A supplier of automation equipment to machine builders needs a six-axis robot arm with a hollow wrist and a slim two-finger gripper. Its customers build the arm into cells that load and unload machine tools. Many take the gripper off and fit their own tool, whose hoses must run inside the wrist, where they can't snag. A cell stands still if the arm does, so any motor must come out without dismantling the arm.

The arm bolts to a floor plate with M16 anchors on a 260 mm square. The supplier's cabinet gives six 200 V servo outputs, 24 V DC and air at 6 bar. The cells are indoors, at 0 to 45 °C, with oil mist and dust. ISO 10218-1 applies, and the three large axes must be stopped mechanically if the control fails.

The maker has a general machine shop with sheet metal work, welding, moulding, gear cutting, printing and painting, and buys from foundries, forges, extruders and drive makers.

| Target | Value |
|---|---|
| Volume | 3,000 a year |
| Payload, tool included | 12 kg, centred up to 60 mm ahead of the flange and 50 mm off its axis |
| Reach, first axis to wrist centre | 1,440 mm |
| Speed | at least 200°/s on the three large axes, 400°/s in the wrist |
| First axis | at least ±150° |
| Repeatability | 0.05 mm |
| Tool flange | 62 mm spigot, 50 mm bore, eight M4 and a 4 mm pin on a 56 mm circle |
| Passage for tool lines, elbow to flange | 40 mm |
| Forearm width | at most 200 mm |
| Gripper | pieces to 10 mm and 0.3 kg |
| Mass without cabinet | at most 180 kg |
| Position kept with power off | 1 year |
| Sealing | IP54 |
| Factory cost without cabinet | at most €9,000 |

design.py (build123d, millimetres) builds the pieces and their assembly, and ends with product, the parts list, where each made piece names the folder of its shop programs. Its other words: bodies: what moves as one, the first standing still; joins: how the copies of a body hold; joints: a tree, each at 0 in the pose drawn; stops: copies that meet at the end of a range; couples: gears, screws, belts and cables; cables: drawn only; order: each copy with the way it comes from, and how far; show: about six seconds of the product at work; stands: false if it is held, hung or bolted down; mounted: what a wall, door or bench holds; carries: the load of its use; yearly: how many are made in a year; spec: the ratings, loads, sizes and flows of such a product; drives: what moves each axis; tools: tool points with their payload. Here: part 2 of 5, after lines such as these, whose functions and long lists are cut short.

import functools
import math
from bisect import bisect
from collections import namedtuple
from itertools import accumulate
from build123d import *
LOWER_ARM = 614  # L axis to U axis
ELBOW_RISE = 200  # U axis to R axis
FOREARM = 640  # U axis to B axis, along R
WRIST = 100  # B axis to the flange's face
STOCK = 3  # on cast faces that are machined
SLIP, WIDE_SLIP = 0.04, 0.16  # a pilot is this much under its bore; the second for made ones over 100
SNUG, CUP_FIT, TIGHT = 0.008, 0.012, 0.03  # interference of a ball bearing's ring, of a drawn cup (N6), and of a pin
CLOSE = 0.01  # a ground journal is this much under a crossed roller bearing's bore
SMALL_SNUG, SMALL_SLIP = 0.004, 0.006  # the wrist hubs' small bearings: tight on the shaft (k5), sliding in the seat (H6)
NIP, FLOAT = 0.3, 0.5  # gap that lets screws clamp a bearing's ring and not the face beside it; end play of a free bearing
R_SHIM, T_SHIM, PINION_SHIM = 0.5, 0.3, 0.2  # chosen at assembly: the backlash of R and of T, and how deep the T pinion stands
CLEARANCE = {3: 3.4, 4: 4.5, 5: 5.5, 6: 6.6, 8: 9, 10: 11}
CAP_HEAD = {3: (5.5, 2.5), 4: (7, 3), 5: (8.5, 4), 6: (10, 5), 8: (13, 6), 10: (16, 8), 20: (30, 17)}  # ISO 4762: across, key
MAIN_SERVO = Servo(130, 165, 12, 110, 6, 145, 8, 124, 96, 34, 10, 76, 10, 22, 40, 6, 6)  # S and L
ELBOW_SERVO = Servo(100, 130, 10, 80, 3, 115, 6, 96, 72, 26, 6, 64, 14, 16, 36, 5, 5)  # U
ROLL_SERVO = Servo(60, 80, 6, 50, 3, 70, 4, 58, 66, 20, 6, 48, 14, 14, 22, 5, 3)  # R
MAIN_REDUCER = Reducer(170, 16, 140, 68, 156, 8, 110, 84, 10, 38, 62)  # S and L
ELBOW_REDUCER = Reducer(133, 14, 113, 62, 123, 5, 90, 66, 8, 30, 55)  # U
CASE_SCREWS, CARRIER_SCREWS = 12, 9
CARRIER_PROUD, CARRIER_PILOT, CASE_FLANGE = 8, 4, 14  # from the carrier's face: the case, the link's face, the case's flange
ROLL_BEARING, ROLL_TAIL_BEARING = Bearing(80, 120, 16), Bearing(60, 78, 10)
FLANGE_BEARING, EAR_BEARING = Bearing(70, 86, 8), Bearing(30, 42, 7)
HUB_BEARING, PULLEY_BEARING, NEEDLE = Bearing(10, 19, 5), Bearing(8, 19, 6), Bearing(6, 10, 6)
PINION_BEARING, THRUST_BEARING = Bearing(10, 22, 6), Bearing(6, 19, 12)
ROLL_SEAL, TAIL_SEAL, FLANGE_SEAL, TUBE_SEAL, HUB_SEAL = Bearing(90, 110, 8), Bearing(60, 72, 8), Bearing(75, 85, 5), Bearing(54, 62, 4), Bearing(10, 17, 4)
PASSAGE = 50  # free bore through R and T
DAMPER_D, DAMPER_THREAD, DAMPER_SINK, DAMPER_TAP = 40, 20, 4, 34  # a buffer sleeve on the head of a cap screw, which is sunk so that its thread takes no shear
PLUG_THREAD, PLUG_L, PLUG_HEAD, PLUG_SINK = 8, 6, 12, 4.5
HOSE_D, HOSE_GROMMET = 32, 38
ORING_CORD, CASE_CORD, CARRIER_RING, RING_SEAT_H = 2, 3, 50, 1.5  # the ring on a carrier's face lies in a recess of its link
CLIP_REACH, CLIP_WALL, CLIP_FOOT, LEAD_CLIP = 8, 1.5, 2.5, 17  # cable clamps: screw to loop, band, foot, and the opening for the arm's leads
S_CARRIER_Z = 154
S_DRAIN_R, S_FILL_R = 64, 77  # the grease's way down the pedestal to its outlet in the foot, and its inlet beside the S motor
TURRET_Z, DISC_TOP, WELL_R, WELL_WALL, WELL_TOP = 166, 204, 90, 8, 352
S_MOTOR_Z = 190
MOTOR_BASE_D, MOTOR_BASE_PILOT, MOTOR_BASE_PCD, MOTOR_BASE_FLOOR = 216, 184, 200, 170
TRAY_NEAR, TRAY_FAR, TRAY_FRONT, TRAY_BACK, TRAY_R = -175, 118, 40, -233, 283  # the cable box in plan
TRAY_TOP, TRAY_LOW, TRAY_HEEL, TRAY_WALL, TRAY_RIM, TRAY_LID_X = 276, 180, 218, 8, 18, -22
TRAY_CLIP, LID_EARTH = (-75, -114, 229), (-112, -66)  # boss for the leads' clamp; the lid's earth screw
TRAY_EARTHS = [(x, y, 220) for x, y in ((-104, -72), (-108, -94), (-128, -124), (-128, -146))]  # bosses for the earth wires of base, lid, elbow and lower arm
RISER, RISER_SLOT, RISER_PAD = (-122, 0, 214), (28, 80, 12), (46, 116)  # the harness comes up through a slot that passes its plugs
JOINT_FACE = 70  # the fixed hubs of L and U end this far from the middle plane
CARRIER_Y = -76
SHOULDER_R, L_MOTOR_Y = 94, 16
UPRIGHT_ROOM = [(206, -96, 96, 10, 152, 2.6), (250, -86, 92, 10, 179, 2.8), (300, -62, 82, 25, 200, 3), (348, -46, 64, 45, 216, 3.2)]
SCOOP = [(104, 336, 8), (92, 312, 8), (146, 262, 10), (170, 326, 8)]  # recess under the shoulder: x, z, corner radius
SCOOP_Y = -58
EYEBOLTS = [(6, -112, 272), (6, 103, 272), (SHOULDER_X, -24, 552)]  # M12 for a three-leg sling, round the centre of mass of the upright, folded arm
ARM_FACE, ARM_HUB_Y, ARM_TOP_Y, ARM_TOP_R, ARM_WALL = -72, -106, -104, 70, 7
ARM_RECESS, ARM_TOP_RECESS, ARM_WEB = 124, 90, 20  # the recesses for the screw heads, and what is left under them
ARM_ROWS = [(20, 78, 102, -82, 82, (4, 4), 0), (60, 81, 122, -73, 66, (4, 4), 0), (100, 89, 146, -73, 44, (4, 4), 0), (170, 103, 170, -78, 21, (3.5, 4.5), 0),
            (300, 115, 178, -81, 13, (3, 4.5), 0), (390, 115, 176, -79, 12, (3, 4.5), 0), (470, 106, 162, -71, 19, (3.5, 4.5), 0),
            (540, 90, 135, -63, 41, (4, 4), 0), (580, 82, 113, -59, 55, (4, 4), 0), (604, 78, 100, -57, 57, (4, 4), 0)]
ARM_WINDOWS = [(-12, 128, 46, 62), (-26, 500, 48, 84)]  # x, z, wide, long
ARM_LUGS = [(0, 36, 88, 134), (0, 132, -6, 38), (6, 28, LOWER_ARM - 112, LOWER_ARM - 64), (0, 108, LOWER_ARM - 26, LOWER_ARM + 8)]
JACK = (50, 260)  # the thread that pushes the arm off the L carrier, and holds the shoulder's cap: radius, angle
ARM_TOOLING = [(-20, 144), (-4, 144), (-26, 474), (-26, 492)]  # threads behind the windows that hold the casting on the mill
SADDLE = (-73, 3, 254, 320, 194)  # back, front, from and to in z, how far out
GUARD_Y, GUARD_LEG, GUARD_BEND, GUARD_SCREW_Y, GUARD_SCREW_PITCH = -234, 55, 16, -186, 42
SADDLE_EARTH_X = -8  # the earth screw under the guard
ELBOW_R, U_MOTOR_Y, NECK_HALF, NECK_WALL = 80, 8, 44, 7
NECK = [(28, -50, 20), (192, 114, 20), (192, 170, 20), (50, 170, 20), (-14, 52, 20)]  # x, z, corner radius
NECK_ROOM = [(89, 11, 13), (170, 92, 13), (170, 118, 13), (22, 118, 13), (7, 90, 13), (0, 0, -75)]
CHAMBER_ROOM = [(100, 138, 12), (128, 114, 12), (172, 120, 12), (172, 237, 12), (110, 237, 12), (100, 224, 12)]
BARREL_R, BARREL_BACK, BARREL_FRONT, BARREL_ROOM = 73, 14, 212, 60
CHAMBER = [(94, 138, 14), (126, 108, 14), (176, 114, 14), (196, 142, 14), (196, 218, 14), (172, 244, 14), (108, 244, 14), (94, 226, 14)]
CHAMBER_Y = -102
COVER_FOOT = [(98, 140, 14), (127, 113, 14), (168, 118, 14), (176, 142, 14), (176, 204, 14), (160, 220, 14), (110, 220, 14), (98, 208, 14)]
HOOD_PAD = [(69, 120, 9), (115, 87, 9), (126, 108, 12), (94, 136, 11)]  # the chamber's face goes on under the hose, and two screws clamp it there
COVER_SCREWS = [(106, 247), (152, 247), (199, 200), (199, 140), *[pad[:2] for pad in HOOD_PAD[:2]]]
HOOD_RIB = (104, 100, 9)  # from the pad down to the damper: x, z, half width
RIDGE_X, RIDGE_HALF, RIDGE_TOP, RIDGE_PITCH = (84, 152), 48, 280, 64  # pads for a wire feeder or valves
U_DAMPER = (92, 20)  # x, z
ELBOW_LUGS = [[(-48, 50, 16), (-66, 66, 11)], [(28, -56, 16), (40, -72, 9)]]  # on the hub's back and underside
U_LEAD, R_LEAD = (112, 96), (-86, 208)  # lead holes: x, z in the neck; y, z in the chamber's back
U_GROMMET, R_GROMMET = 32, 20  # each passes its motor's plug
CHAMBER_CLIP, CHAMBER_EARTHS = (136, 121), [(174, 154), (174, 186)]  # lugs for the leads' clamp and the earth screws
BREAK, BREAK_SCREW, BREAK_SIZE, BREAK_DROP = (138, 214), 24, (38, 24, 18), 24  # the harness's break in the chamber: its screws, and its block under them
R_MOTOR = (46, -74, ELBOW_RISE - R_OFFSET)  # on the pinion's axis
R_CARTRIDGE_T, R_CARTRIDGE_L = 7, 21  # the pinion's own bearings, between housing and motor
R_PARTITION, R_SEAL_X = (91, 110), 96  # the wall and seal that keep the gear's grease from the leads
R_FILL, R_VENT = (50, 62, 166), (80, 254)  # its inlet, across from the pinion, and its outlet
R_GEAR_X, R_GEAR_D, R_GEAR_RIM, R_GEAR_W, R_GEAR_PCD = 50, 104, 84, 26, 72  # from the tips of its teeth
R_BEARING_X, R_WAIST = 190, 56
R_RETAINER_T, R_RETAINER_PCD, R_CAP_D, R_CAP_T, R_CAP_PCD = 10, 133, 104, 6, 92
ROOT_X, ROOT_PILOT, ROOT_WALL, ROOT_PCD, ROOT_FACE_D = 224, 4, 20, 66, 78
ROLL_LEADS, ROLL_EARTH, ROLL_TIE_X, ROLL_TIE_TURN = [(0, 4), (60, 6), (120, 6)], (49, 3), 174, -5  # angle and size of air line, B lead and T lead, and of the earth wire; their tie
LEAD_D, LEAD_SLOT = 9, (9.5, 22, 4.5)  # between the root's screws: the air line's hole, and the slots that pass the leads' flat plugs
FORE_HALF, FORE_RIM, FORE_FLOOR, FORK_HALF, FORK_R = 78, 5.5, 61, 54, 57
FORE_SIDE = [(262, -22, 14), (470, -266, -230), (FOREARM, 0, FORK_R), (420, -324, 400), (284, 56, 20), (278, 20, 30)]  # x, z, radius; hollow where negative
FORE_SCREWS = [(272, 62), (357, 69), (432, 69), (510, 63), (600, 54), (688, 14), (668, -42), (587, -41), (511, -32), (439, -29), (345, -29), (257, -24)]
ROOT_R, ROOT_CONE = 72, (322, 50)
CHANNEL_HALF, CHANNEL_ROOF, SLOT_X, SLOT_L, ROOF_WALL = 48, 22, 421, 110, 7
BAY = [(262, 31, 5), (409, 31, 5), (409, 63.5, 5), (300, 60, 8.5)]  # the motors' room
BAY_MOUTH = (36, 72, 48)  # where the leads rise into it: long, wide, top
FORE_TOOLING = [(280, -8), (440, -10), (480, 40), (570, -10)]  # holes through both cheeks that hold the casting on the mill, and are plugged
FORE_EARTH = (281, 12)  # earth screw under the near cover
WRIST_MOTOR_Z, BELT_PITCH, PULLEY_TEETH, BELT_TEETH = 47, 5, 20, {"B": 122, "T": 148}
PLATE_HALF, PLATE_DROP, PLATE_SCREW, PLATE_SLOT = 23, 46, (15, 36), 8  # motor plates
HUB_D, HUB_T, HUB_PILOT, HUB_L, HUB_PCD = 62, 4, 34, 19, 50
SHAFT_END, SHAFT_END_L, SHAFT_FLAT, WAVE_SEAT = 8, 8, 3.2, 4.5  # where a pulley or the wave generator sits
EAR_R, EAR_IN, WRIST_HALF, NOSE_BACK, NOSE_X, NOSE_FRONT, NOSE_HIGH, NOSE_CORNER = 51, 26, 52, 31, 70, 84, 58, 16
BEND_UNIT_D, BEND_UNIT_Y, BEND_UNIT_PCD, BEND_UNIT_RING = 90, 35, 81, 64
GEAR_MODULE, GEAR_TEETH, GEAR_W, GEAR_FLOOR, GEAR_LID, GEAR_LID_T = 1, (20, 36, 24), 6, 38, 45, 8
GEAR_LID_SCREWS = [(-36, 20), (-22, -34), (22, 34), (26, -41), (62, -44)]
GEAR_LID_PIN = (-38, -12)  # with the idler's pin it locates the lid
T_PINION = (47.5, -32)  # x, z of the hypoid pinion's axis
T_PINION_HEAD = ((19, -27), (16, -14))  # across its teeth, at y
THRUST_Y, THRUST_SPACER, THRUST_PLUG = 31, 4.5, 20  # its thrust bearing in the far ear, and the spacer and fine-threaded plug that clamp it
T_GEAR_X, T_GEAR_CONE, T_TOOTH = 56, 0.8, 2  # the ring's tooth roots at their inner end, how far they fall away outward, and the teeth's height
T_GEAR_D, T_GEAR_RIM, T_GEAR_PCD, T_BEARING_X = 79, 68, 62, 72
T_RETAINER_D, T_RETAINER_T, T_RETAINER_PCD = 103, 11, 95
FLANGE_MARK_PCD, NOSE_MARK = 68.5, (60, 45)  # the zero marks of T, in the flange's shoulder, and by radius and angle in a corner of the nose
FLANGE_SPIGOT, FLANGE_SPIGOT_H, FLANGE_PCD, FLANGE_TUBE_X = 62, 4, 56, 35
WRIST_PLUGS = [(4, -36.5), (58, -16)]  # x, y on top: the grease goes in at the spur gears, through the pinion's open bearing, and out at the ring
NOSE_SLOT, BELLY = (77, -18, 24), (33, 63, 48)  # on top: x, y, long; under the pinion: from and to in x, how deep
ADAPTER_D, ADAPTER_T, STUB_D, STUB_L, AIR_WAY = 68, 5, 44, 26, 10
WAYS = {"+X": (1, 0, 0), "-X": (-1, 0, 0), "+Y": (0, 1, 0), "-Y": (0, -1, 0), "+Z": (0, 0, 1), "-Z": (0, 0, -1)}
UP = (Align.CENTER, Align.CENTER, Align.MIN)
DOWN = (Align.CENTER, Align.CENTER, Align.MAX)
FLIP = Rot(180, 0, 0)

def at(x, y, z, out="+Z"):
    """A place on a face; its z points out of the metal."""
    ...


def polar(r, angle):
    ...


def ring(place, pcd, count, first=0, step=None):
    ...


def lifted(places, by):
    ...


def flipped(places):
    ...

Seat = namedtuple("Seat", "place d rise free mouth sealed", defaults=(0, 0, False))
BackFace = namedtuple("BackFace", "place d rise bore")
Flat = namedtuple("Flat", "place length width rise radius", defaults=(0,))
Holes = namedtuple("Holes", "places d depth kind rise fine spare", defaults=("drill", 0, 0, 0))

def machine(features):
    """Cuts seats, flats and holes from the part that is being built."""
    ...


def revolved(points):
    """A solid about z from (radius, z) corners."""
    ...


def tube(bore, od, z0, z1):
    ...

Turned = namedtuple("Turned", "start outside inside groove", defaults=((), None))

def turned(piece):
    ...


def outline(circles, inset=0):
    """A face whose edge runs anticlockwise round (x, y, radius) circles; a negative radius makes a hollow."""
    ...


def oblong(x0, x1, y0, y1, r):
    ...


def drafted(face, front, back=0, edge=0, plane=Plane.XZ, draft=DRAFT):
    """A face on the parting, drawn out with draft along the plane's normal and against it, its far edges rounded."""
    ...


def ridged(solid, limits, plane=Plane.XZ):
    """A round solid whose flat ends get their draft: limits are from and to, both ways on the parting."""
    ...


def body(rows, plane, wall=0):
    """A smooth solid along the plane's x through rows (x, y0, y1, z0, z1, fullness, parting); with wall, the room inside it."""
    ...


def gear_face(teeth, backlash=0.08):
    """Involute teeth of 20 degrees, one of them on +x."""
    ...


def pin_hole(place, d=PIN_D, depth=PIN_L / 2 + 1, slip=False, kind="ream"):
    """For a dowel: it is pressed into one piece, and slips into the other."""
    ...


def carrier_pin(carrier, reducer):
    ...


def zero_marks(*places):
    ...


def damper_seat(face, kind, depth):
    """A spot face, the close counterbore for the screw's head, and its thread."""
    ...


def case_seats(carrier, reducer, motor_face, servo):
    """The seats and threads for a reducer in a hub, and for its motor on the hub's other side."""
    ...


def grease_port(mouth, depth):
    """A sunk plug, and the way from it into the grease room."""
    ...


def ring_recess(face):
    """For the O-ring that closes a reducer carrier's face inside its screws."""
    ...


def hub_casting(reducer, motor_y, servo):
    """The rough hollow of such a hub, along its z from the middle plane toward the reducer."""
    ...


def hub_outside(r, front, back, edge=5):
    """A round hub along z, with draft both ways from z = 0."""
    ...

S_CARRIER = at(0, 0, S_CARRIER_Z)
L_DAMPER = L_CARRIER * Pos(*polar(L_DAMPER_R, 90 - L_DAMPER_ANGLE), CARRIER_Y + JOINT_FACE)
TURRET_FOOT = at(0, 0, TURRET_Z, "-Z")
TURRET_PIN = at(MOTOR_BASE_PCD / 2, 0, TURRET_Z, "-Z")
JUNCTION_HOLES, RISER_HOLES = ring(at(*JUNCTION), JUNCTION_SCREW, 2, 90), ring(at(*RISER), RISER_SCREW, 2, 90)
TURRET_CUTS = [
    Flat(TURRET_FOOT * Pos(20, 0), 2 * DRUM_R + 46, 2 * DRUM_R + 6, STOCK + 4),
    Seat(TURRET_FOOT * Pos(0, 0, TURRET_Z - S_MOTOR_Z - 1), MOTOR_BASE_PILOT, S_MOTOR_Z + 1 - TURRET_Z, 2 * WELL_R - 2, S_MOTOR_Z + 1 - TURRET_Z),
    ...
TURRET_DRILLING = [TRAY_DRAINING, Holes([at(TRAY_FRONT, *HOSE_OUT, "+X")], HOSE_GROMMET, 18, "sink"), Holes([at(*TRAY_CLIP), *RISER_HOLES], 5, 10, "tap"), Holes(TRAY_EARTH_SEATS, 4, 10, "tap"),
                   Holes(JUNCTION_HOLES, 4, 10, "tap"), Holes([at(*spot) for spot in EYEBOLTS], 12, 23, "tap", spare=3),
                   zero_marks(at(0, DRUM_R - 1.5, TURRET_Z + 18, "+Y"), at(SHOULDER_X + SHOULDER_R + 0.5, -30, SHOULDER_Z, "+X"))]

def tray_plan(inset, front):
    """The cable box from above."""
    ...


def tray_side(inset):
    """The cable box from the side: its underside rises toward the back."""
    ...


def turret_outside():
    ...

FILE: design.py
@functools.cache
def turret_room():
    """The S motor's well, the cable box, the harness's slot and the hollow of the upright."""
    with BuildPart() as tray:
        extrude(Pos(0, 0, TURRET_Z) * tray_plan(TRAY_WALL, TRAY_FRONT - TRAY_WALL - 3), amount=TRAY_TOP - TURRET_Z)
        extrude(Plane.XZ * tray_side(TRAY_WALL + 2), amount=-TRAY_NEAR, both=True, mode=Mode.INTERSECT)
        extrude(Pos(0, 0, TRAY_TOP - 20) * tray_plan(TRAY_RIM, TRAY_LID_X - TRAY_RIM), amount=45)
        Cylinder(WELL_R + WELL_WALL, 2 * TRAY_TOP, align=UP, mode=Mode.SUBTRACT)
        with Locations(TRAY_CLIP, *TRAY_EARTHS[:2]):
            Cylinder(8, 36, align=DOWN, mode=Mode.SUBTRACT)
        with Locations(*TRAY_EARTHS[2:], *JUNCTION_HOLES):  # slim, as they stand on the thin floor
            Cylinder(5.5, 36, align=DOWN, mode=Mode.SUBTRACT)
        with BuildSketch(Plane(RISER)):
            RectangleRounded(*RISER_PAD, 8)
            Rectangle(RISER_PAD[0], RISER_SLOT[1], align=(Align.MIN, Align.CENTER))
        extrude(amount=-24, mode=Mode.SUBTRACT)
        with Locations(*[(x, y, TRAY_TOP) for x, y, _ in EYEBOLTS[:2]]):
            Cylinder(15, 42, align=DOWN, mode=Mode.SUBTRACT)
    with BuildPart() as room:
        add(body([(z, x0, x1, y0, y1, n, 0) for z, y0, y1, x0, x1, n in UPRIGHT_ROOM], Plane((0, 0, 0), (0, 0, 1), (0, 1, 0))))
        extrude(Plane.XZ.offset(-SCOOP_Y - TRAY_WALL) * outline(SCOOP, -TRAY_WALL - 2), amount=70, mode=Mode.SUBTRACT)
        with Locations(L_DAMPER):
            Cylinder(DAMPER_D / 2, DAMPER_SINK + DAMPER_TAP + 18, align=DOWN, mode=Mode.SUBTRACT)
        add(revolved([(0, TURRET_Z - 30), (WELL_R, TURRET_Z - 30), (WELL_R, WELL_TOP), (WELL_R - 22, WELL_TOP + 46), (0, WELL_TOP + 48)]))
        add(tray.part)
        with BuildSketch(Plane(RISER).offset(1)):  # the slot is cored, so that the disc has no lump there
            RectangleRounded(RISER_SLOT[0] - 2 * STOCK, RISER_SLOT[1] - 2 * STOCK, RISER_SLOT[2] - STOCK)
        extrude(amount=TURRET_Z - 30 - RISER[2])
    return room.part


def make_turret():
    with BuildPart() as turret:
        add(turret_outside())
        add(turret_room(), mode=Mode.SUBTRACT)
        machine(TURRET_CUTS + TURRET_DRILLING)
    return turret.part


# ================================================================ lower arm, from the L axis up z
ARM_ALONG = Plane((0, 0, 0), (0, 0, 1), (1, 0, 0))  # the rows run up z, across -y, and the parting is x = 0
ARM_FOOT, ARM_HEAD = at(0, CARRIER_Y - ARM_WEB, 0, "-Y"), at(0, CARRIER_Y - ARM_WEB, LOWER_ARM, "-Y")
GUARD_Z = (SADDLE[2] + SADDLE[3]) / 2
GUARD_HOLES = [at(x, GUARD_SCREW_Y, GUARD_Z + side * GUARD_SCREW_PITCH / 2, out) for x, out in ((SADDLE[0], "-X"), (SADDLE[1], "+X")) for side in (-1, 1)]
HOSE_X = (SADDLE[0] + SADDLE[1]) / 2
HOSE_CLIP, ARM_EARTH = [at(x, -SADDLE[4], GUARD_Z, "-Y") for x in (HOSE_X - HOSE_D / 2 - CLIP_WALL - CLIP_REACH, SADDLE_EARTH_X)]
ARM_JACK, U_MARK = ARM_FOOT * Pos(*polar(*JACK)), Rot(0, -10, 0)
ARM_RECESSES = [Seat(ARM_FOOT, ARM_RECESS, 30), Seat(ARM_HEAD, ARM_TOP_RECESS, 28)]
LOWER_ARM_CUTS = [
    Flat(at(0, ARM_FACE, 0, "+Y"), 2 * SHOULDER_R + 6, 2 * SHOULDER_R + 6, STOCK + 2),
    Flat(at(0, ARM_FACE, LOWER_ARM, "+Y"), 2 * ARM_TOP_R + 6, 2 * ARM_TOP_R + 6, STOCK + 2),
    Seat(at(0, CARRIER_Y, 0, "+Y"), MAIN_REDUCER.carrier, CARRIER_PILOT, 0, CARRIER_PILOT),
    Seat(at(0, CARRIER_Y, LOWER_ARM, "+Y"), ELBOW_REDUCER.carrier, CARRIER_PILOT, 0, CARRIER_PILOT),
    *[ring_recess(at(0, CARRIER_Y, z, "+Y")) for z in (0, LOWER_ARM)],
    *ARM_RECESSES,
    Holes(ring(ARM_FOOT, MAIN_REDUCER.carrier_pcd, CARRIER_SCREWS), CLEARANCE[MAIN_REDUCER.carrier_screw], ARM_WEB),
    Holes(ring(ARM_HEAD, ELBOW_REDUCER.carrier_pcd, CARRIER_SCREWS), CLEARANCE[ELBOW_REDUCER.carrier_screw], ARM_WEB),
    Holes([ARM_FOOT, ARM_HEAD], PLUG_THREAD, ARM_WEB, "tap through"),  # grease inlets of L and U
    Holes([ARM_JACK], PLUG_THREAD, ARM_WEB, "tap through"),
    *[pin_hole(carrier_pin(at(0, CARRIER_Y, z, "-Y"), reducer) * FLIP, slip=True) for z, reducer in ((0, MAIN_REDUCER), (LOWER_ARM, ELBOW_REDUCER))],
]
LOWER_ARM_DRILLING = [Holes([*GUARD_HOLES, HOSE_CLIP], 5, 10, "tap"), Holes([ARM_EARTH], 4, 10, "tap"), Holes([at(x, ARM_FACE - 16, z, "+Y") for x, z in ARM_TOOLING], 6, 30, "tap through")]
LOWER_ARM_MARKS = zero_marks(at(SHOULDER_R + 0.5, ARM_FACE - 14, 0, "+X"), Pos(0, 0, LOWER_ARM) * U_MARK * at(0, ARM_FACE - 14, ARM_TOP_R + 0.5))


def arm_hub(r, outer):
    """A hub of the lower arm along -y; its outer face is crowned."""
    hub = at(0, 0, 0, "-Y") * revolved([(0, -ARM_FACE - 6), (r, -ARM_FACE - 6), (r, -outer - 8), (r - 2, -outer - 3), (r - 8, -outer), (0, -outer + 9)])
    return ridged(hub, (2 * outer, ARM_FACE + STOCK + 0.7, -2 * r, 2 * r), Plane.YZ)


@functools.cache
def lower_arm_outside():
    with BuildPart() as arm:
        add(body(ARM_ROWS, ARM_ALONG))
        add(arm_hub(SHOULDER_R, ARM_HUB_Y))
        add(Pos(0, 0, LOWER_ARM) * arm_hub(ARM_TOP_R, ARM_TOP_Y))
        add(drafted(outline(oblong(-SADDLE[4] - STOCK - 1, -SADDLE[4] + 52, *SADDLE[2:4], 6)), SADDLE[1], -SADDLE[0], 0, Plane.YZ))  # seat of the hose and its guard
        split(bisect_by=Plane.XZ.offset(SADDLE[4]), keep=Keep.BOTTOM)  # a core forms its face without draft
        for front, back, z0, z1 in ARM_LUGS:
            add(drafted(outline(oblong(ARM_FACE - 29, ARM_FACE - 0.2, z0, z1, 4)), front, back, 0, Plane.YZ, 1))
    return arm.part


@functools.cache
def lower_arm_room():
    with BuildPart() as room:
        add(body(ARM_ROWS[2:-2], ARM_ALONG, ARM_WALL))
        with BuildSketch(Plane.XZ.offset(ARM_ROWS[3][1] + 20)):
            for x, z, wide, long in ARM_WINDOWS:
                with Locations((x, z)):
                    SlotOverall(long, wide, rotation=90)
        extrude(amount=60)
    return room.part


def make_lower_arm():
    with BuildPart() as arm:
        add(lower_arm_outside())
        add(lower_arm_room(), mode=Mode.SUBTRACT)
        machine([*LOWER_ARM_CUTS, *LOWER_ARM_DRILLING, LOWER_ARM_MARKS])
    return arm.part


# ================================================================ elbow housing, from the U axis
U_CARRIER, U_MOTOR = at(0, CARRIER_Y, 0, "-Y"), at(0, U_MOTOR_Y, 0, "+Y")
U_DAMPER_SEAT = at(U_DAMPER[0], -JOINT_FACE, U_DAMPER[1], "-Y")
R_MOTOR_SEAT = at(*R_MOTOR, "-Y")
R_FRONT, R_BACK = at(BARREL_FRONT, 0, ELBOW_RISE, "+X"), at(BARREL_BACK, 0, ELBOW_RISE, "-X")
COVER_HOLES = [at(x, CHAMBER_Y, z, "-Y") for x, z in COVER_SCREWS]
R_TAIL_X = BARREL_BACK + 5
R_TAIL_DEPTH = R_TAIL_X - BARREL_BACK + ROLL_TAIL_BEARING.width
U_VENT, R_INLET, R_OUTLET = at(-ELBOW_R - 1, -4, 0, "-X"), at(*R_FILL, "+Y"), at(R_VENT[0], RIDGE_HALF, R_VENT[1], "+Y")  # grease plugs
U_LEAD_HOLE, R_LEAD_HOLE = at(U_LEAD[0], NECK_HALF, U_LEAD[1], "+Y"), at(CHAMBER[0][0] - CHAMBER[0][2], *R_LEAD, "-X")
CHAMBER_LUG, BREAK_SEAT, *ELBOW_EARTHS = [at(x, CHAMBER_Y, z, "-Y") for x, z in (CHAMBER_CLIP, BREAK, *CHAMBER_EARTHS)]
BREAK_HOLES = ring(BREAK_SEAT, BREAK_SCREW, 2)
ELBOW_CUTS = [
    Seat(U_MOTOR, ELBOW_SERVO.corner + 2, STOCK + 1, ELBOW_SERVO.pilot - 12),
    *case_seats(U_CARRIER, ELBOW_REDUCER, U_MOTOR, ELBOW_SERVO),
    *damper_seat(U_DAMPER_SEAT, "tap through", DAMPER_TAP - 2),
    *grease_port(U_VENT, ELBOW_R + 4 - ELBOW_SERVO.pilot / 2),
    *grease_port(R_INLET, 24),
    *grease_port(R_OUTLET, 32),
    Holes([U_LEAD_HOLE], U_GROMMET, NECK_WALL + 1, "sink"),
    Flat(at(134, CHAMBER_Y, 168, "-Y"), 158, 186, STOCK + 1),
    Holes([*COVER_HOLES, *ELBOW_EARTHS, *BREAK_HOLES], 4, 9, "tap"),
    Holes([CHAMBER_LUG], 5, 10, "tap"),
    Flat(R_MOTOR_SEAT * Pos(-8, 4), ROLL_SERVO.frame + 20, ROLL_SERVO.frame + 12, STOCK + 1, 10),
    Seat(R_MOTOR_SEAT * Pos(0, 0, -R_CARTRIDGE_L - 1), ROLL_SERVO.pilot, R_CARTRIDGE_L + 1, 0, R_CARTRIDGE_L + 1),
    Holes([R_MOTOR_SEAT], 26, 52, "sink"),
    Holes(ring(R_MOTOR_SEAT, ROLL_SERVO.pcd, 4, 45), ROLL_SERVO.screw, 9, "tap"),
    Seat(R_FRONT, 2 * BARREL_R + 6, STOCK + 2, ROLL_BEARING.od - 16),
    Seat(R_FRONT * Pos(0, 0, R_BEARING_X - BARREL_FRONT), ROLL_BEARING.od, BARREL_FRONT - R_BEARING_X, ROLL_BEARING.od - 10, BARREL_FRONT - R_BEARING_X),
    Holes(ring(R_FRONT, R_RETAINER_PCD, 8, 22.5), 5, 13, "tap"),
    Seat(R_BACK, R_CAP_D + 4, STOCK + 2, ROLL_TAIL_BEARING.od - 12),
    Seat(R_BACK * Pos(0, 0, -R_TAIL_DEPTH - FLOAT), ROLL_TAIL_BEARING.od, R_TAIL_DEPTH + FLOAT, ROLL_TAIL_BEARING.od - 10, R_TAIL_DEPTH + FLOAT),
    Holes(ring(R_BACK, R_CAP_PCD, 4, 45), 4, 9, "tap"),
]
# The ring gear passes through the partition, and the seal stops on the shoulder that is left; the cast cone before it leads the seal in.
ELBOW_DEEP_CUTS = [Seat(at(R_SEAL_X, 0, ELBOW_RISE, "+X"), ROLL_SEAL.od, R_PARTITION[1] - R_SEAL_X, ROLL_SEAL.od - 10),
                   Seat(at(R_PARTITION[0] - 1, 0, ELBOW_RISE, "+X"), R_GEAR_D + 1, R_SEAL_X - R_PARTITION[0] + 1, ROLL_SEAL.od - 10)]
ELBOW_DRILLING = [Holes([at(x, side * RIDGE_PITCH / 2, RIDGE_TOP) for x in RIDGE_X for side in (-1, 1)], 6, 11, "tap"),
                  Holes([R_LEAD_HOLE], R_GROMMET, 22), zero_marks(U_MARK * at(0, 14 - JOINT_FACE, ELBOW_R), at(BARREL_FRONT - 12, 0, ELBOW_RISE + BARREL_R + 0.5))]

@functools.cache
def elbow_outside():
    back, front = BARREL_BACK - 1, BARREL_FRONT + 5
    barrel = revolved([(0, back - 4), (R_CAP_D / 2 - 1, back - 4), (R_CAP_D / 2 + 1, back), (BARREL_R - 15, back + 12), (BARREL_R - 9, R_GEAR_X), (BARREL_R - 3, R_SEAL_X), (BARREL_R - 3, R_BEARING_X - 24),
                       (BARREL_R, R_BEARING_X - 12), (BARREL_R, front), (0, front)])
    with BuildPart() as elbow:
        add(drafted(outline(NECK), NECK_HALF, NECK_HALF, 14))
        add(at(0, 0, 0, "-Y") * hub_outside(ELBOW_R + 1, JOINT_FACE + STOCK, U_MOTOR_Y + STOCK, 3))
        with Locations(U_MOTOR * Pos(0, 0, STOCK - 0.5)):  # cradle for the U motor
            Cone(ELBOW_SERVO.corner / 2 + 1.5, ELBOW_SERVO.corner / 2 + 3, NECK_HALF, align=UP, mode=Mode.SUBTRACT)
        add(drafted(outline([(0, 0, 18), (*U_DAMPER, DAMPER_D / 2 + 2.5)]), JOINT_FACE + 2))
        add(drafted(outline([(*U_DAMPER, HOOD_RIB[2]), HOOD_RIB]), JOINT_FACE - 4, 0, 3))
        add([drafted(outline(lug), JOINT_FACE - 3, 0, 3) for lug in ELBOW_LUGS])
        add(at(0, 0, 0, "-Y") * hub_casting(ELBOW_REDUCER, U_MOTOR_Y, ELBOW_SERVO), mode=Mode.SUBTRACT)
        add(ridged(at(0, 0, ELBOW_RISE, "+X") * barrel, (BARREL_BACK - STOCK, BARREL_FRONT + STOCK + 0.3, 0, 2 * ELBOW_RISE)))
        add(drafted(outline(CHAMBER), STOCK - CHAMBER_Y, draft=1))  # cable chamber
        add(drafted(outline(HOOD_PAD, -2), STOCK - CHAMBER_Y, draft=1))
        add(at(R_FILL[0], 0, R_FILL[2], "+Y") * hub_outside(PLUG_HEAD + 1.5, R_FILL[1], 0, 1))
        half = ROLL_SERVO.frame / 2 + 3
        add(drafted(outline(oblong(R_MOTOR[0] - half, R_MOTOR[0] + half + 8, R_MOTOR[2] - half, R_MOTOR[2] + half, 8)), STOCK - R_MOTOR[1], draft=1))
        for x in RIDGE_X:
            add(drafted(outline(oblong(x - 13, x + 13, RIDGE_TOP - 34, RIDGE_TOP, 7)), RIDGE_HALF, RIDGE_HALF, 4, draft=1))
    return elbow.part


@functools.cache
def elbow_room():
    """The gear's room, and before its partition the barrel, the cable chamber and the neck."""
    tail, shoulder = ROLL_TAIL_BEARING.od / 2 - STOCK, ROLL_BEARING.od / 2 - STOCK
    with BuildPart() as room:
        add(at(0, 0, ELBOW_RISE, "+X") * revolved([(0, BARREL_BACK - 26), (tail, BARREL_BACK - 26), (tail, BARREL_BACK + 18), (BARREL_ROOM - 10, BARREL_BACK + 20), (BARREL_ROOM - 2, R_GEAR_X + 2),
                                                   (BARREL_ROOM - 2, R_GEAR_X + R_GEAR_W), (BARREL_ROOM + 2, R_GEAR_X + R_GEAR_W + 14), (BARREL_ROOM + 2, R_BEARING_X - 14),
                                                   (shoulder, R_BEARING_X - 6), (shoulder, BARREL_FRONT + 30), (0, BARREL_FRONT + 30)]))
        extrude(Plane.XZ * outline(COVER_FOOT, 6), amount=24 - CHAMBER_Y)
        add(drafted(outline(CHAMBER_ROOM), -CHAMBER_Y - 54, 0, 5, Plane.XZ.offset(40)))
        add(drafted(outline(NECK_ROOM), NECK_HALF - NECK_WALL, NECK_HALF - NECK_WALL, 7))
        (back, front), inner, outer = R_PARTITION, BARREL_ROOM - 2, BARREL_ROOM + 6
        rough = ROLL_SEAL.od / 2 - STOCK - 1
        partition = [(inner, R_GEAR_X + R_GEAR_W), (outer, R_GEAR_X + R_GEAR_W), (outer, front), (inner, front), (rough, R_SEAL_X + 2), (rough, back), (inner, back)]
        add(at(0, 0, ELBOW_RISE, "+X") * revolved(partition), mode=Mode.SUBTRACT)
        lugs = [(CHAMBER_CLIP, (0, -16), 9), *[(spot, (12, 0), 6) for spot in CHAMBER_EARTHS], *[((BREAK[0] + side * BREAK_SCREW / 2, BREAK[1]), (0, 16), 6) for side in (-1, 1)]]
        for (x, z), (dx, dz), r in lugs:  # they stand in from the chamber's rim
            extrude(Plane.XZ.offset(-CHAMBER_Y - 18) * outline([(x, z, r), (x + dx, z + dz, r + 1)]), amount=18 + STOCK, dir=(0, -1, 0), mode=Mode.SUBTRACT)
    return room.part


def make_elbow_housing():
    with BuildPart() as elbow:
        add(elbow_outside())
        add(elbow_room(), mode=Mode.SUBTRACT)
        machine(ELBOW_CUTS + ELBOW_DEEP_CUTS + ELBOW_DRILLING)
    return elbow.part


# ================================================================ forearm, along the R axis from above the U axis
SIDES = {"B": "+Y", "T": "-Y"}  # the side on which each wrist axis has its belt
BELT_SPAN = {axis: (teeth - PULLEY_TEETH) * BELT_PITCH / 2 for axis, teeth in BELT_TEETH.items()}
BELT_SLOPE = {axis: math.degrees(math.asin(WRIST_MOTOR_Z / span)) for axis, span in BELT_SPAN.items()}
ROOT = at(ROOT_X, 0, 0, "-X")


def beside(axis, x, z, out):
    """A place on the forearm's side of that axis, so far out from the middle plane."""
    return at(x, WAYS[SIDES[axis]][1] * out, z, SIDES[axis])


def hub_place(axis):
    """On the floor of the belt's room; its x points at the motor."""
    return beside(axis, FOREARM, 0, FORE_FLOOR) * Rot(0, 0, 180 + WAYS[SIDES[axis]][1] * BELT_SLOPE[axis])


def motor_place(axis):
    """On the floor of the belt's room, on the motor's axis; its y points up."""
    return beside(axis, FOREARM - polar(BELT_SPAN[axis], BELT_SLOPE[axis])[0], WRIST_MOTOR_Z, FORE_FLOOR) * Rot(0, 0, 180 * (axis == "B"))


def plate_holes(place):
    return [place * Pos(side * PLATE_SCREW[0], -PLATE_SCREW[1]) for side in (-1, 1)]


def fore_cover_holes(axis):
    return [beside(axis, x, z, FORE_HALF) for x, z in FORE_SCREWS]


def root_holes(place):
    return ring(place, ROOT_PCD, 6, 30)


def lead_holes(place):
    return [place * Rot(0, 0, angle) * Pos(ROOT_PCD / 2, 0) for angle, _ in ROLL_LEADS]


def lead_ways(face, depth, far=False):
    """The air line's hole and the two leads' slots through a wall; far: cut from the wall's other side."""
    air, *leads = flipped(lead_holes(face)) if far else lead_holes(face)
    return [Holes([air], LEAD_D, depth), *[Flat(place, *LEAD_SLOT[:2], depth, LEAD_SLOT[2]) for place in lifted(leads, -depth)]]


def root_pin(place):
    return place * Pos(-ROOT_PCD / 2, 0)


FOREARM_EARTH = beside("T", *FORE_EARTH, FORE_FLOOR)
FOREARM_CUTS = [
    Flat(FOREARM_EARTH * Pos(0, 8), 14, 32, STOCK, 6),
    Holes([FOREARM_EARTH], 4, 10, "tap"),
    Flat(ROOT, 2 * ROOT_R + 6, 2 * ROOT_R + 6, STOCK + 2),
    Seat(ROOT * Pos(0, 0, -ROOT_PILOT), ROLL_BEARING.bore, ROOT_PILOT, PASSAGE - 2, ROOT_PILOT),
    Holes(root_holes(ROOT), CLEARANCE[6], ROOT_WALL + 1),
    *lead_ways(at(ROOT_X, 0, 0, "+X"), ROOT_WALL + 1, far=True),
    pin_hole(root_pin(at(ROOT_X + ROOT_PILOT, 0, 0, "+X")) * FLIP, slip=True),
    BackFace(at(ROOT_X + ROOT_WALL, 0, 0, "+X"), ROOT_FACE_D, 4, PASSAGE),  # under the screws' heads
    Flat(motor_place("B") * Pos(-PLATE_HALF - 2, 0), 18, 2 * PLATE_HALF - 2, STOCK, 4),  # the B motor's plate slides on past the bay's end
    *[feature for axis in SIDES for feature in (
        Flat(beside(axis, 472, 10, FORE_HALF), 456, 140, STOCK),
        Holes(fore_cover_holes(axis), 4, 9, "tap"),
        Seat(hub_place(axis), HUB_D + 4, STOCK),
        Seat(hub_place(axis) * Pos(0, 0, FORK_HALF - FORE_FLOOR - STOCK), HUB_PILOT, FORE_FLOOR - FORK_HALF + STOCK, 0, FORE_FLOOR - FORK_HALF + STOCK),
        Holes(ring(hub_place(axis), HUB_PCD, 6), *((4, 10, "tap through") if axis == "T" else (CLEARANCE[4], 10))),
        Flat(motor_place(axis) * Pos(0, -PLATE_DROP / 2 - 6), 2 * PLATE_HALF + PLATE_SLOT + 12, PLATE_DROP - 6, STOCK, 6),
        Holes(plate_holes(motor_place(axis)), 5, FORE_FLOOR - CHANNEL_HALF, "tap through"),
        Flat(at(FOREARM, WAYS[SIDES[axis]][1] * (FORK_HALF - 10.5), -HUB_D / 2 - 6), HUB_D + 40, 21, HUB_D + 12, 10))],  # inside of the fork
]
FOREARM_DRILLING = [Holes([beside(axis, x, z, FORE_FLOOR + 3) for axis in SIDES for x, z in FORE_TOOLING], CLEARANCE[5], 20)]
DRIVER_HOLE = at(SLOT_X, 0, ROOT_PCD / 2, "+X")  # in line with the root's top screw, and plugged
FOREARM_JIG = [Holes([DRIVER_HOLE], 8, 10), zero_marks(at(ROOT_X + 10, 0, ROOT_R + 0.5), at(FOREARM, FORK_HALF + 5, FORK_R))]


@functools.cache
def forearm_outside():
    reach = FORE_HALF + STOCK - 0.5
    with BuildPart() as arm:
        add(drafted(outline(FORE_SIDE), reach, reach, draft=1))
        root = revolved([(0, ROOT_X - 5), (ROOT_R, ROOT_X - 5), (ROOT_R, ROOT_X + ROOT_WALL), ROOT_CONE[::-1], (0, ROOT_CONE[0])])
        add(ridged(at(0, 0, 0, "+X") * root, (ROOT_X - STOCK - 0.3, FOREARM, -2 * ROOT_R, 2 * ROOT_R)))
        rooms = [drafted(outline(FORE_SIDE, FORE_RIM), 0, reach - FORE_FLOOR - 1.5, 2, Plane.XZ.offset(reach), 1),  # for a belt
                 drafted(outline(BAY, -1.4), 0, reach, 0, Plane.XZ.offset(reach), 1)]  # for the motors
        for room in rooms:
            add([room, room.mirror(Plane.XZ)], mode=Mode.SUBTRACT)
        with Locations(*[at(x, 0, z, "-Y") for x, z in FORE_SCREWS]):  # bosses for the covers' screws
            add(drafted(Face(Wire.make_circle(5.8)), reach, reach, plane=Plane.XY, draft=1))
    return arm.part


@functools.cache
def forearm_room():
    """The open underside, the slot in the roof and the gap of the fork."""
    gap, start, end = FORK_HALF + 1.5, ROOT_X + ROOT_WALL + 1, FOREARM + FORK_R + 20
    with BuildSketch() as plan:
        with BuildLine():
            half = Polyline((start, 0), (start, CHANNEL_HALF - 6), (start + 60, CHANNEL_HALF), (SLOT_X, CHANNEL_HALF), (SLOT_X + 70, gap), (end, gap), (end, 0))
            mirror(half, Plane.XZ)
        make_face()
    with BuildPart() as room:
        extrude(Pos(0, 0, -100) * plan.sketch, amount=200, dir=(0, 0, 1))
        with BuildSketch(Plane.XZ):
            with BuildLine():
                Polyline((start, -100), (end, -100), (end, 50), (SLOT_X + SLOT_L, 67 - ROOF_WALL), (SLOT_X, 76 - ROOF_WALL), (SLOT_X, CHANNEL_ROOF), (start, CHANNEL_ROOF), close=True)
            make_face()
        extrude(amount=FORE_HALF, both=True, mode=Mode.INTERSECT)
        with BuildSketch(Plane.XY.offset(CHANNEL_ROOF + 10)):
            with Locations((SLOT_X + SLOT_L + 1, 0)):
                Ellipse(SLOT_L, gap + 0.5)
                Rectangle(end - SLOT_X - SLOT_L - 1, 2 * gap + 1, align=(Align.MIN, Align.CENTER))
            add(plan.sketch, mode=Mode.INTERSECT)
        extrude(amount=70)
        add(at(0, 0, 0, "+X") * tube(0, PASSAGE, ROOT_X - 30, start + 1))
        with Locations((start, 0, 0)):  # the leads rise here into the motors' room
            Box(*BAY_MOUTH, align=(Align.MIN, Align.CENTER, Align.MIN))
        with Locations(*[beside(axis, FOREARM, 0, FORK_HALF - 2) for axis in SIDES]):  # the pads that the wrist sits between
            Cone(HUB_D / 2 + 1, HUB_D / 2 + 4, 6, align=UP, mode=Mode.SUBTRACT)
    return room.part


def make_forearm():
    with BuildPart() as arm:
        add(forearm_outside())
        add(forearm_room(), mode=Mode.SUBTRACT)
        machine(FOREARM_CUTS + FOREARM_DRILLING + FOREARM_JIG)
    return arm.part


# ================================================================ wrist housing, from the wrist centre
NOSE = at(NOSE_FRONT, 0, 0, "+X")
BEND_SEAT = at(0, BEND_UNIT_Y, 0, "+Y")
GEAR_SPANS = [(a + b) * GEAR_MODULE / 2 for a, b in zip(GEAR_TEETH, GEAR_TEETH[1:])]
IDLER_ANGLE = math.degrees(math.atan2(T_PINION[1], T_PINION[0]) + math.acos((GEAR_SPANS[0] ** 2 + math.hypot(*T_PINION) ** 2 - GEAR_SPANS[1] ** 2) / (2 * GEAR_SPANS[0] * math.hypot(*T_PINION))))
GEAR_AT = [(0, 0), polar(GEAR_SPANS[0], IDLER_ANGLE), T_PINION]  # x, z of input, idler and pinion
GEAR_SEATS = [at(x, -GEAR_FLOOR, z, "-Y") for x, z in GEAR_AT]
GEAR_LID_HOLES = [at(x, -GEAR_LID, z, "-Y") for x, z in GEAR_LID_SCREWS]
THRUST_SEAT, THRUST_MOUTH = [at(T_PINION[0], y, T_PINION[1], "+Y") for y in (THRUST_Y, WRIST_HALF)]
LID_PIN_SEAT, IDLER_PIN, T_ROOM_X = at(GEAR_LID_PIN[0], -GEAR_LID, GEAR_LID_PIN[1], "-Y"), 24, T_GEAR_X - T_TOOTH - 0.8
WRIST_PLUG_SEATS = [at(x, y, EAR_R - 3 if abs(y) > EAR_IN else WRIST_HALF - 4) for x, y in WRIST_PLUGS]
WRIST_CUTS = [
    Flat(NOSE, 2 * WRIST_HALF + 6, 2 * NOSE_HIGH + 6, STOCK + 2),
    Seat(at(T_BEARING_X - T_SHIM, 0, 0, "+X"), FLANGE_BEARING.od, NOSE_FRONT - T_BEARING_X + T_SHIM, 74, NOSE_FRONT - T_BEARING_X + T_SHIM),
    Seat(at(T_ROOM_X, 0, 0, "+X"), T_GEAR_D + 1, T_BEARING_X - T_ROOM_X, 52),
    Seat(at(T_ROOM_X - 5, 0, 0, "+X"), T_GEAR_RIM + 6, 5, 52),
    Seat(at(FLANGE_TUBE_X - 0.5, 0, 0, "+X"), TUBE_SEAL.od, T_ROOM_X - 4.5 - FLANGE_TUBE_X, PASSAGE - 8, T_ROOM_X - 4.5 - FLANGE_TUBE_X),
    Seat(at(NOSE_BACK - 3, 0, 0, "+X"), PASSAGE, FLANGE_TUBE_X - NOSE_BACK + 2.5, PASSAGE - 8),
    Holes(ring(NOSE, T_RETAINER_PCD, 8, 22.5), 3, 9.5, "tap"),
    Flat(at((NOSE_FRONT - EAR_R) / 2, WRIST_HALF, 0, "+Y"), NOSE_FRONT + EAR_R + 8, 2 * NOSE_HIGH + 4, STOCK),
    Seat(BEND_SEAT, BEND_UNIT_D, WRIST_HALF - BEND_UNIT_Y, 0, WRIST_HALF - BEND_UNIT_Y),
    Holes([BEND_SEAT], 14, 2, "sink"),  # room for the wave generator's hub
    Holes(ring(BEND_SEAT, BEND_UNIT_PCD, 8, 22.5), 3, 5.8, "tap", spare=0.6),  # for a bottoming tap: the ear's inner face and the tube seal's seat lie behind
    Flat(at(-1, -GEAR_LID, 0, "-Y"), 2 * (NOSE_X - 1), 2 * NOSE_HIGH + 24, 9, 10),
    *[Seat(seat, (teeth + 4) * GEAR_MODULE, GEAR_LID - GEAR_FLOOR) for seat, teeth in zip(GEAR_SEATS, GEAR_TEETH)],
    Holes(GEAR_SEATS[1:2], NEEDLE.bore - TIGHT, GEAR_FLOOR - EAR_IN + 1, "ream"),
    Seat(GEAR_SEATS[2] * Pos(0, 0, -PINION_BEARING.width - FLOAT), PINION_BEARING.od, PINION_BEARING.width + FLOAT, 0, PINION_BEARING.width + FLOAT),
    Holes(GEAR_SEATS[2:], T_PINION_HEAD[0][0] + 1, GEAR_FLOOR + T_PINION_HEAD[1][1] + 0.8, "sink"),
    Seat(THRUST_SEAT * Pos(0, 0, -PINION_SHIM), THRUST_BEARING.od, WRIST_HALF - THRUST_Y + PINION_SHIM, 0, WRIST_HALF - THRUST_Y + PINION_SHIM),
    Holes([THRUST_MOUTH], 12, WRIST_HALF - T_PINION_HEAD[1][1] + 1, "sink"),
    Holes([THRUST_MOUTH], THRUST_PLUG, 6, "tap", fine=1),
    pin_hole(LID_PIN_SEAT, 4, 6),
    Flat(at(*NOSE_SLOT[:2], NOSE_HIGH - 3), 8.5, NOSE_SLOT[2], 4, 4),
    Holes(GEAR_LID_HOLES, 3, 7, "tap"),
    Holes(lifted(WRIST_PLUG_SEATS, 6), PLUG_HEAD + 2, 6, "sink"),
    Holes(WRIST_PLUG_SEATS, PLUG_THREAD, PLUG_L + 1, "tap"),
    Holes(WRIST_PLUG_SEATS[:1], 5, EAR_R - 3, "sink"),  # grease way to the spur gears
]
WRIST_MARKS = zero_marks(at(0, EAR_IN + 5, EAR_R + 0.5), NOSE * Pos(*polar(*NOSE_MARK)))


@functools.cache
def wrist_outside():
    ear = outline([(0, 0, EAR_R), (NOSE_X + 2, -EAR_R + 13, 14), (NOSE_X + 2, EAR_R - 34, 14)])
    with BuildPart() as wrist:
        for near, far in ((-GEAR_LID - 3.5, -EAR_IN), (EAR_IN, WRIST_HALF + 2.5)):
            with BuildPart() as one:
                extrude(Plane.XZ * ear, amount=2 * WRIST_HALF, both=True)
                add(drafted(outline(oblong(-EAR_R - 10, NOSE_FRONT + 10, near, far, 5)), NOSE_HIGH, NOSE_HIGH, plane=Plane.XY), mode=Mode.INTERSECT)
        add(at(0, 0, 0, "+X") * revolved([(0, NOSE_BACK - 2), (WRIST_HALF - 7, NOSE_BACK), (WRIST_HALF - 1, NOSE_BACK + 8), (WRIST_HALF - 1, NOSE_X + 4), (0, NOSE_X + 4)]))
        add(drafted(outline(oblong(*BELLY[:2], -EAR_IN - 12, EAR_IN + 12, 9)), 0, BELLY[2], 6, Plane.XY))
        with BuildPart():  # the square nose
            with BuildSketch(Plane.YZ.offset(NOSE_X - 5)):
                with Locations((1, 0)):
                    RectangleRounded(2 * WRIST_HALF + 4, 2 * NOSE_HIGH, NOSE_CORNER)
            extrude(amount=NOSE_FRONT - NOSE_X + 15)
            add(drafted(outline(oblong(NOSE_X - 1, NOSE_FRONT + STOCK + 0.5, -WRIST_HALF - 0.9, WRIST_HALF + 2.9, 3)), NOSE_HIGH + 2, NOSE_HIGH + 2, plane=Plane.XY, draft=1), mode=Mode.INTERSECT)
    return wrist.part


@functools.cache
def wrist_room():
    """The rough bore of the nose."""
    return at(0, 0, 0, "+X") * revolved([(0, NOSE_BACK - 26), (PASSAGE / 2 - STOCK, NOSE_BACK - 24), (PASSAGE / 2 - STOCK, FLANGE_TUBE_X + 2), (27, FLANGE_TUBE_X + 3), (28, T_GEAR_X), (38, T_GEAR_X + 1), (39, NOSE_FRONT + 40), (0, NOSE_FRONT + 40)])


def make_wrist_housing():
    with BuildPart() as wrist:
        add(wrist_outside())
        add(wrist_room(), mode=Mode.SUBTRACT)
        machine([*WRIST_CUTS, WRIST_MARKS])
    return wrist.part


# ================================================================ turned pieces, each along its own z
MOTOR_BASE = Turned(S_CARRIER_Z - CARRIER_PILOT, [(MOTOR_BASE_D, TURRET_Z), (MOTOR_BASE_PILOT - WIDE_SLIP, S_MOTOR_Z)],
                    [(MAIN_REDUCER.carrier, S_CARRIER_Z), (CARRIER_RING + 2 * ORING_CORD, S_CARRIER_Z + RING_SEAT_H), (MAIN_REDUCER.bore + 2, MOTOR_BASE_FLOOR), (MAIN_SERVO.pilot, S_MOTOR_Z)])
S_MOTOR, S_FILL = at(0, 0, S_MOTOR_Z), at(0, -S_FILL_R, S_MOTOR_Z)
MOTOR_BASE_CUTS = [Holes(ring(at(0, 0, MOTOR_BASE_FLOOR), MAIN_REDUCER.carrier_pcd, CARRIER_SCREWS), CLEARANCE[10], MOTOR_BASE_FLOOR - S_CARRIER_Z),
                   Holes(ring(S_MOTOR, MAIN_SERVO.pcd, 4, 45), MAIN_SERVO.screw, 16, "tap"),
                   Holes(flipped(ring(TURRET_FOOT, MOTOR_BASE_PCD, CASE_SCREWS, 15)), CLEARANCE[8], TURRET_Z - MOTOR_BASE.start),
                   Holes([S_FILL], PLUG_THREAD, PLUG_L + 1, "tap"), Holes([S_FILL], 5, 18),  # grease inlet, and its way into the input gear's room
                   Holes([at(0, 1 - MAIN_SERVO.pilot / 2, MOTOR_BASE_FLOOR + 9) * Rot(-81, 0, 0)], 4, S_FILL_R + 2 - MAIN_SERVO.pilot / 2),
                   *[pin_hole(place * FLIP, slip=True, kind="jig ream") for place in (carrier_pin(S_CARRIER, MAIN_REDUCER), TURRET_PIN)]]


def make_motor_base():
    with BuildPart() as base:
        add(turned(MOTOR_BASE))
        machine(MOTOR_BASE_CUTS)
    return base.part


# The shaft ends short of the forearm, so that the six screws clamp seal ring, inner ring and shim against its shoulder.
R_GEAR_BACK, R_SHAFT_END, R_CLAMP_X = R_GEAR_X + R_GEAR_W, ROOT_X + ROOT_PILOT - FLOAT, R_BEARING_X + ROLL_BEARING.width
R_GEAR_SEAT, R_SHOULDER_X = ROLL_TAIL_BEARING.bore + 2, R_BEARING_X - R_SHIM
R_SHAFT = Turned(BARREL_BACK - R_CAP_T, [(ROLL_TAIL_BEARING.bore + 2 * SNUG, BARREL_BACK + R_TAIL_DEPTH), (R_GEAR_SEAT, R_GEAR_BACK), (ROLL_SEAL.bore, R_SEAL_X + ROLL_SEAL.width + 1),
                                   (R_WAIST, R_SHOULDER_X - 6), (ROLL_SEAL.bore - 2, R_SHOULDER_X), (ROLL_BEARING.bore - CLOSE, R_CLAMP_X), (ROLL_BEARING.bore - SLIP, R_SHAFT_END)], [(PASSAGE, R_SHAFT_END)])
R_SHAFT_CUTS = [Holes(root_holes(at(0, 0, R_SHAFT_END)), 6, 16, "tap"),
                *lead_ways(at(0, 0, R_SHAFT_END), R_SHAFT_END - R_SHOULDER_X + 6 + NIP), pin_hole(root_pin(at(0, 0, R_SHAFT_END))),
                Holes(ring(at(0, 0, R_GEAR_BACK, "-Z"), R_GEAR_PCD, 6), 5, 10, "tap")]


def make_roll_shaft():
    with BuildPart() as shaft:
        add(turned(R_SHAFT))
        machine(R_SHAFT_CUTS)
    return shaft.part


SEAL_RING = Turned(R_CLAMP_X, [(ROLL_SEAL.bore, ROOT_X)], [(ROLL_BEARING.bore, ROOT_X)])  # clamps the inner ring, and the lip seal runs on it


def make_seal_ring():
    with BuildPart() as sleeve:
        add(turned(SEAL_RING))
    return sleeve.part


R_RETAINER_END, T_RETAINER_END, T_CLAMP_X = BARREL_FRONT + R_RETAINER_T, NOSE_FRONT + T_RETAINER_T, T_BEARING_X + FLANGE_BEARING.width
# Each retainer stands off its housing, so that its screws clamp the bearing's outer ring; those of T are drawn crosswise to 1.2 N m.
R_RETAINER = Turned(R_CLAMP_X, [(ROLL_BEARING.od - WIDE_SLIP, BARREL_FRONT + NIP), (2 * BARREL_R, R_RETAINER_END)], [(ROLL_SEAL.od - 4, R_RETAINER_END - ROLL_SEAL.width), (ROLL_SEAL.od, R_RETAINER_END)], (ROLL_BEARING.od, BARREL_FRONT - 3))
T_RETAINER = Turned(T_CLAMP_X, [(FLANGE_BEARING.od - SLIP, NOSE_FRONT + FLOAT), (T_RETAINER_D, T_RETAINER_END)],
                    [(FLANGE_SEAL.od - 5, T_RETAINER_END - FLANGE_SEAL.width), (FLANGE_SEAL.od, T_RETAINER_END)], (FLANGE_BEARING.od, NOSE_FRONT - 1.8))
R_CAP = Turned(BARREL_BACK - R_CAP_T, [(R_CAP_D, BARREL_BACK), (ROLL_TAIL_BEARING.od - SLIP, R_TAIL_X - FLOAT)],
               [(TAIL_SEAL.bore + 2, R_TAIL_X - 1 - TAIL_SEAL.width), (TAIL_SEAL.od, R_TAIL_X - FLOAT)], (ROLL_TAIL_BEARING.od, BARREL_BACK + 2.2))


def counterbored(places, screw, through, sunk=None):
    return [Holes(places, CAP_HEAD[screw][0] + (0.5 if screw == 3 else 1), sunk or 1.1 * screw, "sink"), Holes(places, CLEARANCE[screw], through)]


R_RETAINER_CUTS = counterbored(ring(at(0, 0, R_RETAINER_END), R_RETAINER_PCD, 8, 22.5), 5, R_RETAINER_T)
T_RETAINER_CUTS = counterbored(ring(at(0, 0, T_RETAINER_END), T_RETAINER_PCD, 8, 22.5), 3, T_RETAINER_T)
R_CAP_CUTS = [Holes(ring(at(0, 0, R_CAP.start, "-Z"), R_CAP_PCD, 4, 45), CLEARANCE[4], R_CAP_T)]


def make_roll_retainer():
    with BuildPart() as retainer:
        add(turned(R_RETAINER))
        machine(R_RETAINER_CUTS)
    return retainer.part


def make_flange_retainer():
    with BuildPart() as retainer:
        add(turned(T_RETAINER))
        machine(T_RETAINER_CUTS)
    return retainer.part


def make_roll_cap():
    with BuildPart() as cap:
        add(turned(R_CAP))
        machine(R_CAP_CUTS)
    return cap.part


# The hubs pin the wrist in the fork and carry the two input shafts; z = 0 is the floor of the belt's room
HUB_END, EAR_FACE = HUB_T - HUB_L, GEAR_LID - FORE_FLOOR  # a hub ends short of the wrist's face under the gear lid
# The ear bearing floats on the hub; a lip seal between the hub's two bearings keeps the grease from the belt.
# Each of these is pressed by its inner ring to a shoulder of the shaft. Both outer rings slide, and a wave washer behind the pulley's bearing sets the preload.
HUB_WASHER, HUB_SPRING = (14, 18.8), 0.6  # the washer's bore and outside, and its height as fitted
HUB_SEAL_END, HUB_OUTER = HUB_END + HUB_BEARING.width + 1 + HUB_SEAL.width, HUB_T - PULLEY_BEARING.width
HUB = Turned(HUB_END, [(EAR_BEARING.bore - CLOSE, EAR_FACE + GEAR_LID_T + FLOAT), (HUB_PILOT - SLIP, 0), (HUB_D, HUB_T)],
             [(HUB_BEARING.od + SMALL_SLIP, HUB_END + HUB_BEARING.width), (HUB_SEAL.od, HUB_SEAL_END), (HUB_SEAL.od - 3, HUB_OUTER - HUB_SPRING), (PULLEY_BEARING.od + SMALL_SLIP, HUB_T)])
HUB_CUTS = [Holes(ring(at(0, 0, HUB_T), HUB_PCD, 6), CLEARANCE[4], HUB_T)]
SHAFT_TIP, COLLAR_D = HUB_T + SHAFT_END_L, 12.5
# The first bearing passes freely over the seal's track. The shaft ends short, so that its screw clamps pulley and second bearing against the shoulder.
PULLEY_STEPS = [(HUB_BEARING.bore + SMALL_SNUG, HUB_END + HUB_BEARING.width), (HUB_SEAL.bore - SLIP, HUB_OUTER), (PULLEY_BEARING.bore + SMALL_SNUG, HUB_T - NIP), (SHAFT_END - 0.02, SHAFT_TIP - NIP)]

BEND_SHAFT = Turned(EAR_FACE - 1 - WAVE_SEAT, [(SHAFT_END - 0.02, EAR_FACE - 1), (COLLAR_D, HUB_END), *PULLEY_STEPS])
TURN_SHAFT = Turned(EAR_FACE - 0.5 - GEAR_W, [((GEAR_TEETH[0] + 2) * GEAR_MODULE, EAR_FACE - 0.5), (COLLAR_D, HUB_END), *PULLEY_STEPS])
PULLEY_FLAT = Flat(at(SHAFT_FLAT, 0, HUB_T - NIP + 10, "+X"), 40, 20, 2, 6)
SHAFT_TAP = Holes([at(0, 0, SHAFT_TIP - NIP)], 4, 8, "tap")
SHAFT_BORE = Holes(SHAFT_TAP.places, CLEARANCE[4], SHAFT_TIP - BEND_SHAFT.start)  # one screw draws pulley and wave generator onto the bend shaft
BEND_SHAFT_CUTS = [PULLEY_FLAT, Flat(at(SHAFT_FLAT, 0, EAR_FACE - 11, "+X"), 40, 20, 2, 6), SHAFT_BORE]
TURN_SHAFT_CUTS = [PULLEY_FLAT, SHAFT_TAP]


def make_wrist_hub():
    with BuildPart() as hub:
        add(turned(HUB))
        machine(HUB_CUTS)
    return hub.part


def make_bend_shaft():
    with BuildPart() as shaft:
        add(turned(BEND_SHAFT))
        machine(BEND_SHAFT_CUTS)
    return shaft.part


def cut_teeth(teeth, z):
    """Cuts the gaps of a spur gear in the blank that is being built."""
    gaps = Face(Wire.make_circle(teeth * GEAR_MODULE)) - gear_face(teeth)
    extrude(Pos(0, 0, z) * gaps, amount=GEAR_W, dir=(0, 0, 1), mode=Mode.SUBTRACT)


def make_turn_shaft():
    with BuildPart() as shaft:
        add(turned(TURN_SHAFT))
        cut_teeth(GEAR_TEETH[0], TURN_SHAFT.start)
        machine(TURN_SHAFT_CUTS)
    return shaft.part


IDLER = Turned(0.5, [((GEAR_TEETH[1] + 2) * GEAR_MODULE, 0.5 + GEAR_W)], [(NEEDLE.od - CUP_FIT, 0.5 + GEAR_W)])
PINION_SEAT, PINION_COLLAR = 8, 13
PINION_GEAR = Turned(0, [(PINION_COLLAR, 0.5), ((GEAR_TEETH[2] + 2) * GEAR_MODULE, 0.5 + GEAR_W), (PINION_COLLAR, GEAR_W + 1)], [(PINION_SEAT, GEAR_W + 1)])  # keyed, and held by a nut
PINION_KEY, PINION_KEY_TOP = 2, 5  # DIN 6885 keyway for a shaft of 8


def make_idler_gear():
    with BuildPart() as gear:
        add(turned(IDLER))
        cut_teeth(GEAR_TEETH[1], 0.5)
    return gear.part


def make_pinion_gear():
    with BuildPart() as gear:
        add(turned(PINION_GEAR))
        cut_teeth(GEAR_TEETH[2], 0.5)
        Box(PINION_KEY_TOP, PINION_KEY, GEAR_W + 1, align=(Align.MIN, Align.CENTER, Align.MIN), mode=Mode.SUBTRACT)
    return gear.part


# The hollow tool flange: 50 bore, 62 spigot, eight M4 on a circle of 56, one pin hole of 4
FLANGE = Turned(FLANGE_TUBE_X, [(TUBE_SEAL.bore, T_BEARING_X + NIP), (FLANGE_BEARING.bore - CLOSE, T_CLAMP_X), (FLANGE_SEAL.bore, WRIST - FLANGE_SPIGOT_H), (FLANGE_SPIGOT - SLIP, WRIST)], [(PASSAGE, WRIST)])
FLANGE_CUTS = [Holes(ring(at(0, 0, WRIST), FLANGE_PCD, 8, 22.5), 4, 8.5, "tap"), Holes(ring(at(0, 0, WRIST), FLANGE_PCD, 1, 90), 4, 6, "ream"),
               Holes(ring(at(0, 0, T_BEARING_X + NIP, "-Z"), T_GEAR_PCD, 6), 3, 6.5, "tap")]
FLANGE_MARK = zero_marks(at(FLANGE_MARK_PCD / 2, 0, WRIST - FLANGE_SPIGOT_H))


def make_tool_flange():
    with BuildPart() as flange:
        add(turned(FLANGE))
        machine([*FLANGE_CUTS, FLANGE_MARK])
    return flange.part


ADAPTER = Turned(0.5 - FLANGE_SPIGOT_H, [(ADAPTER_D, ADAPTER_T), (STUB_D, STUB_L)], [(FLANGE_SPIGOT, 0), (AIR_WAY, STUB_L)])
ADAPTER_HOLES = [hole for first in (67.5, 112.5) for hole in ring(at(0, 0, 0, "-Z"), FLANGE_PCD, 2, first)]  # the four of the eight that the bar leaves free
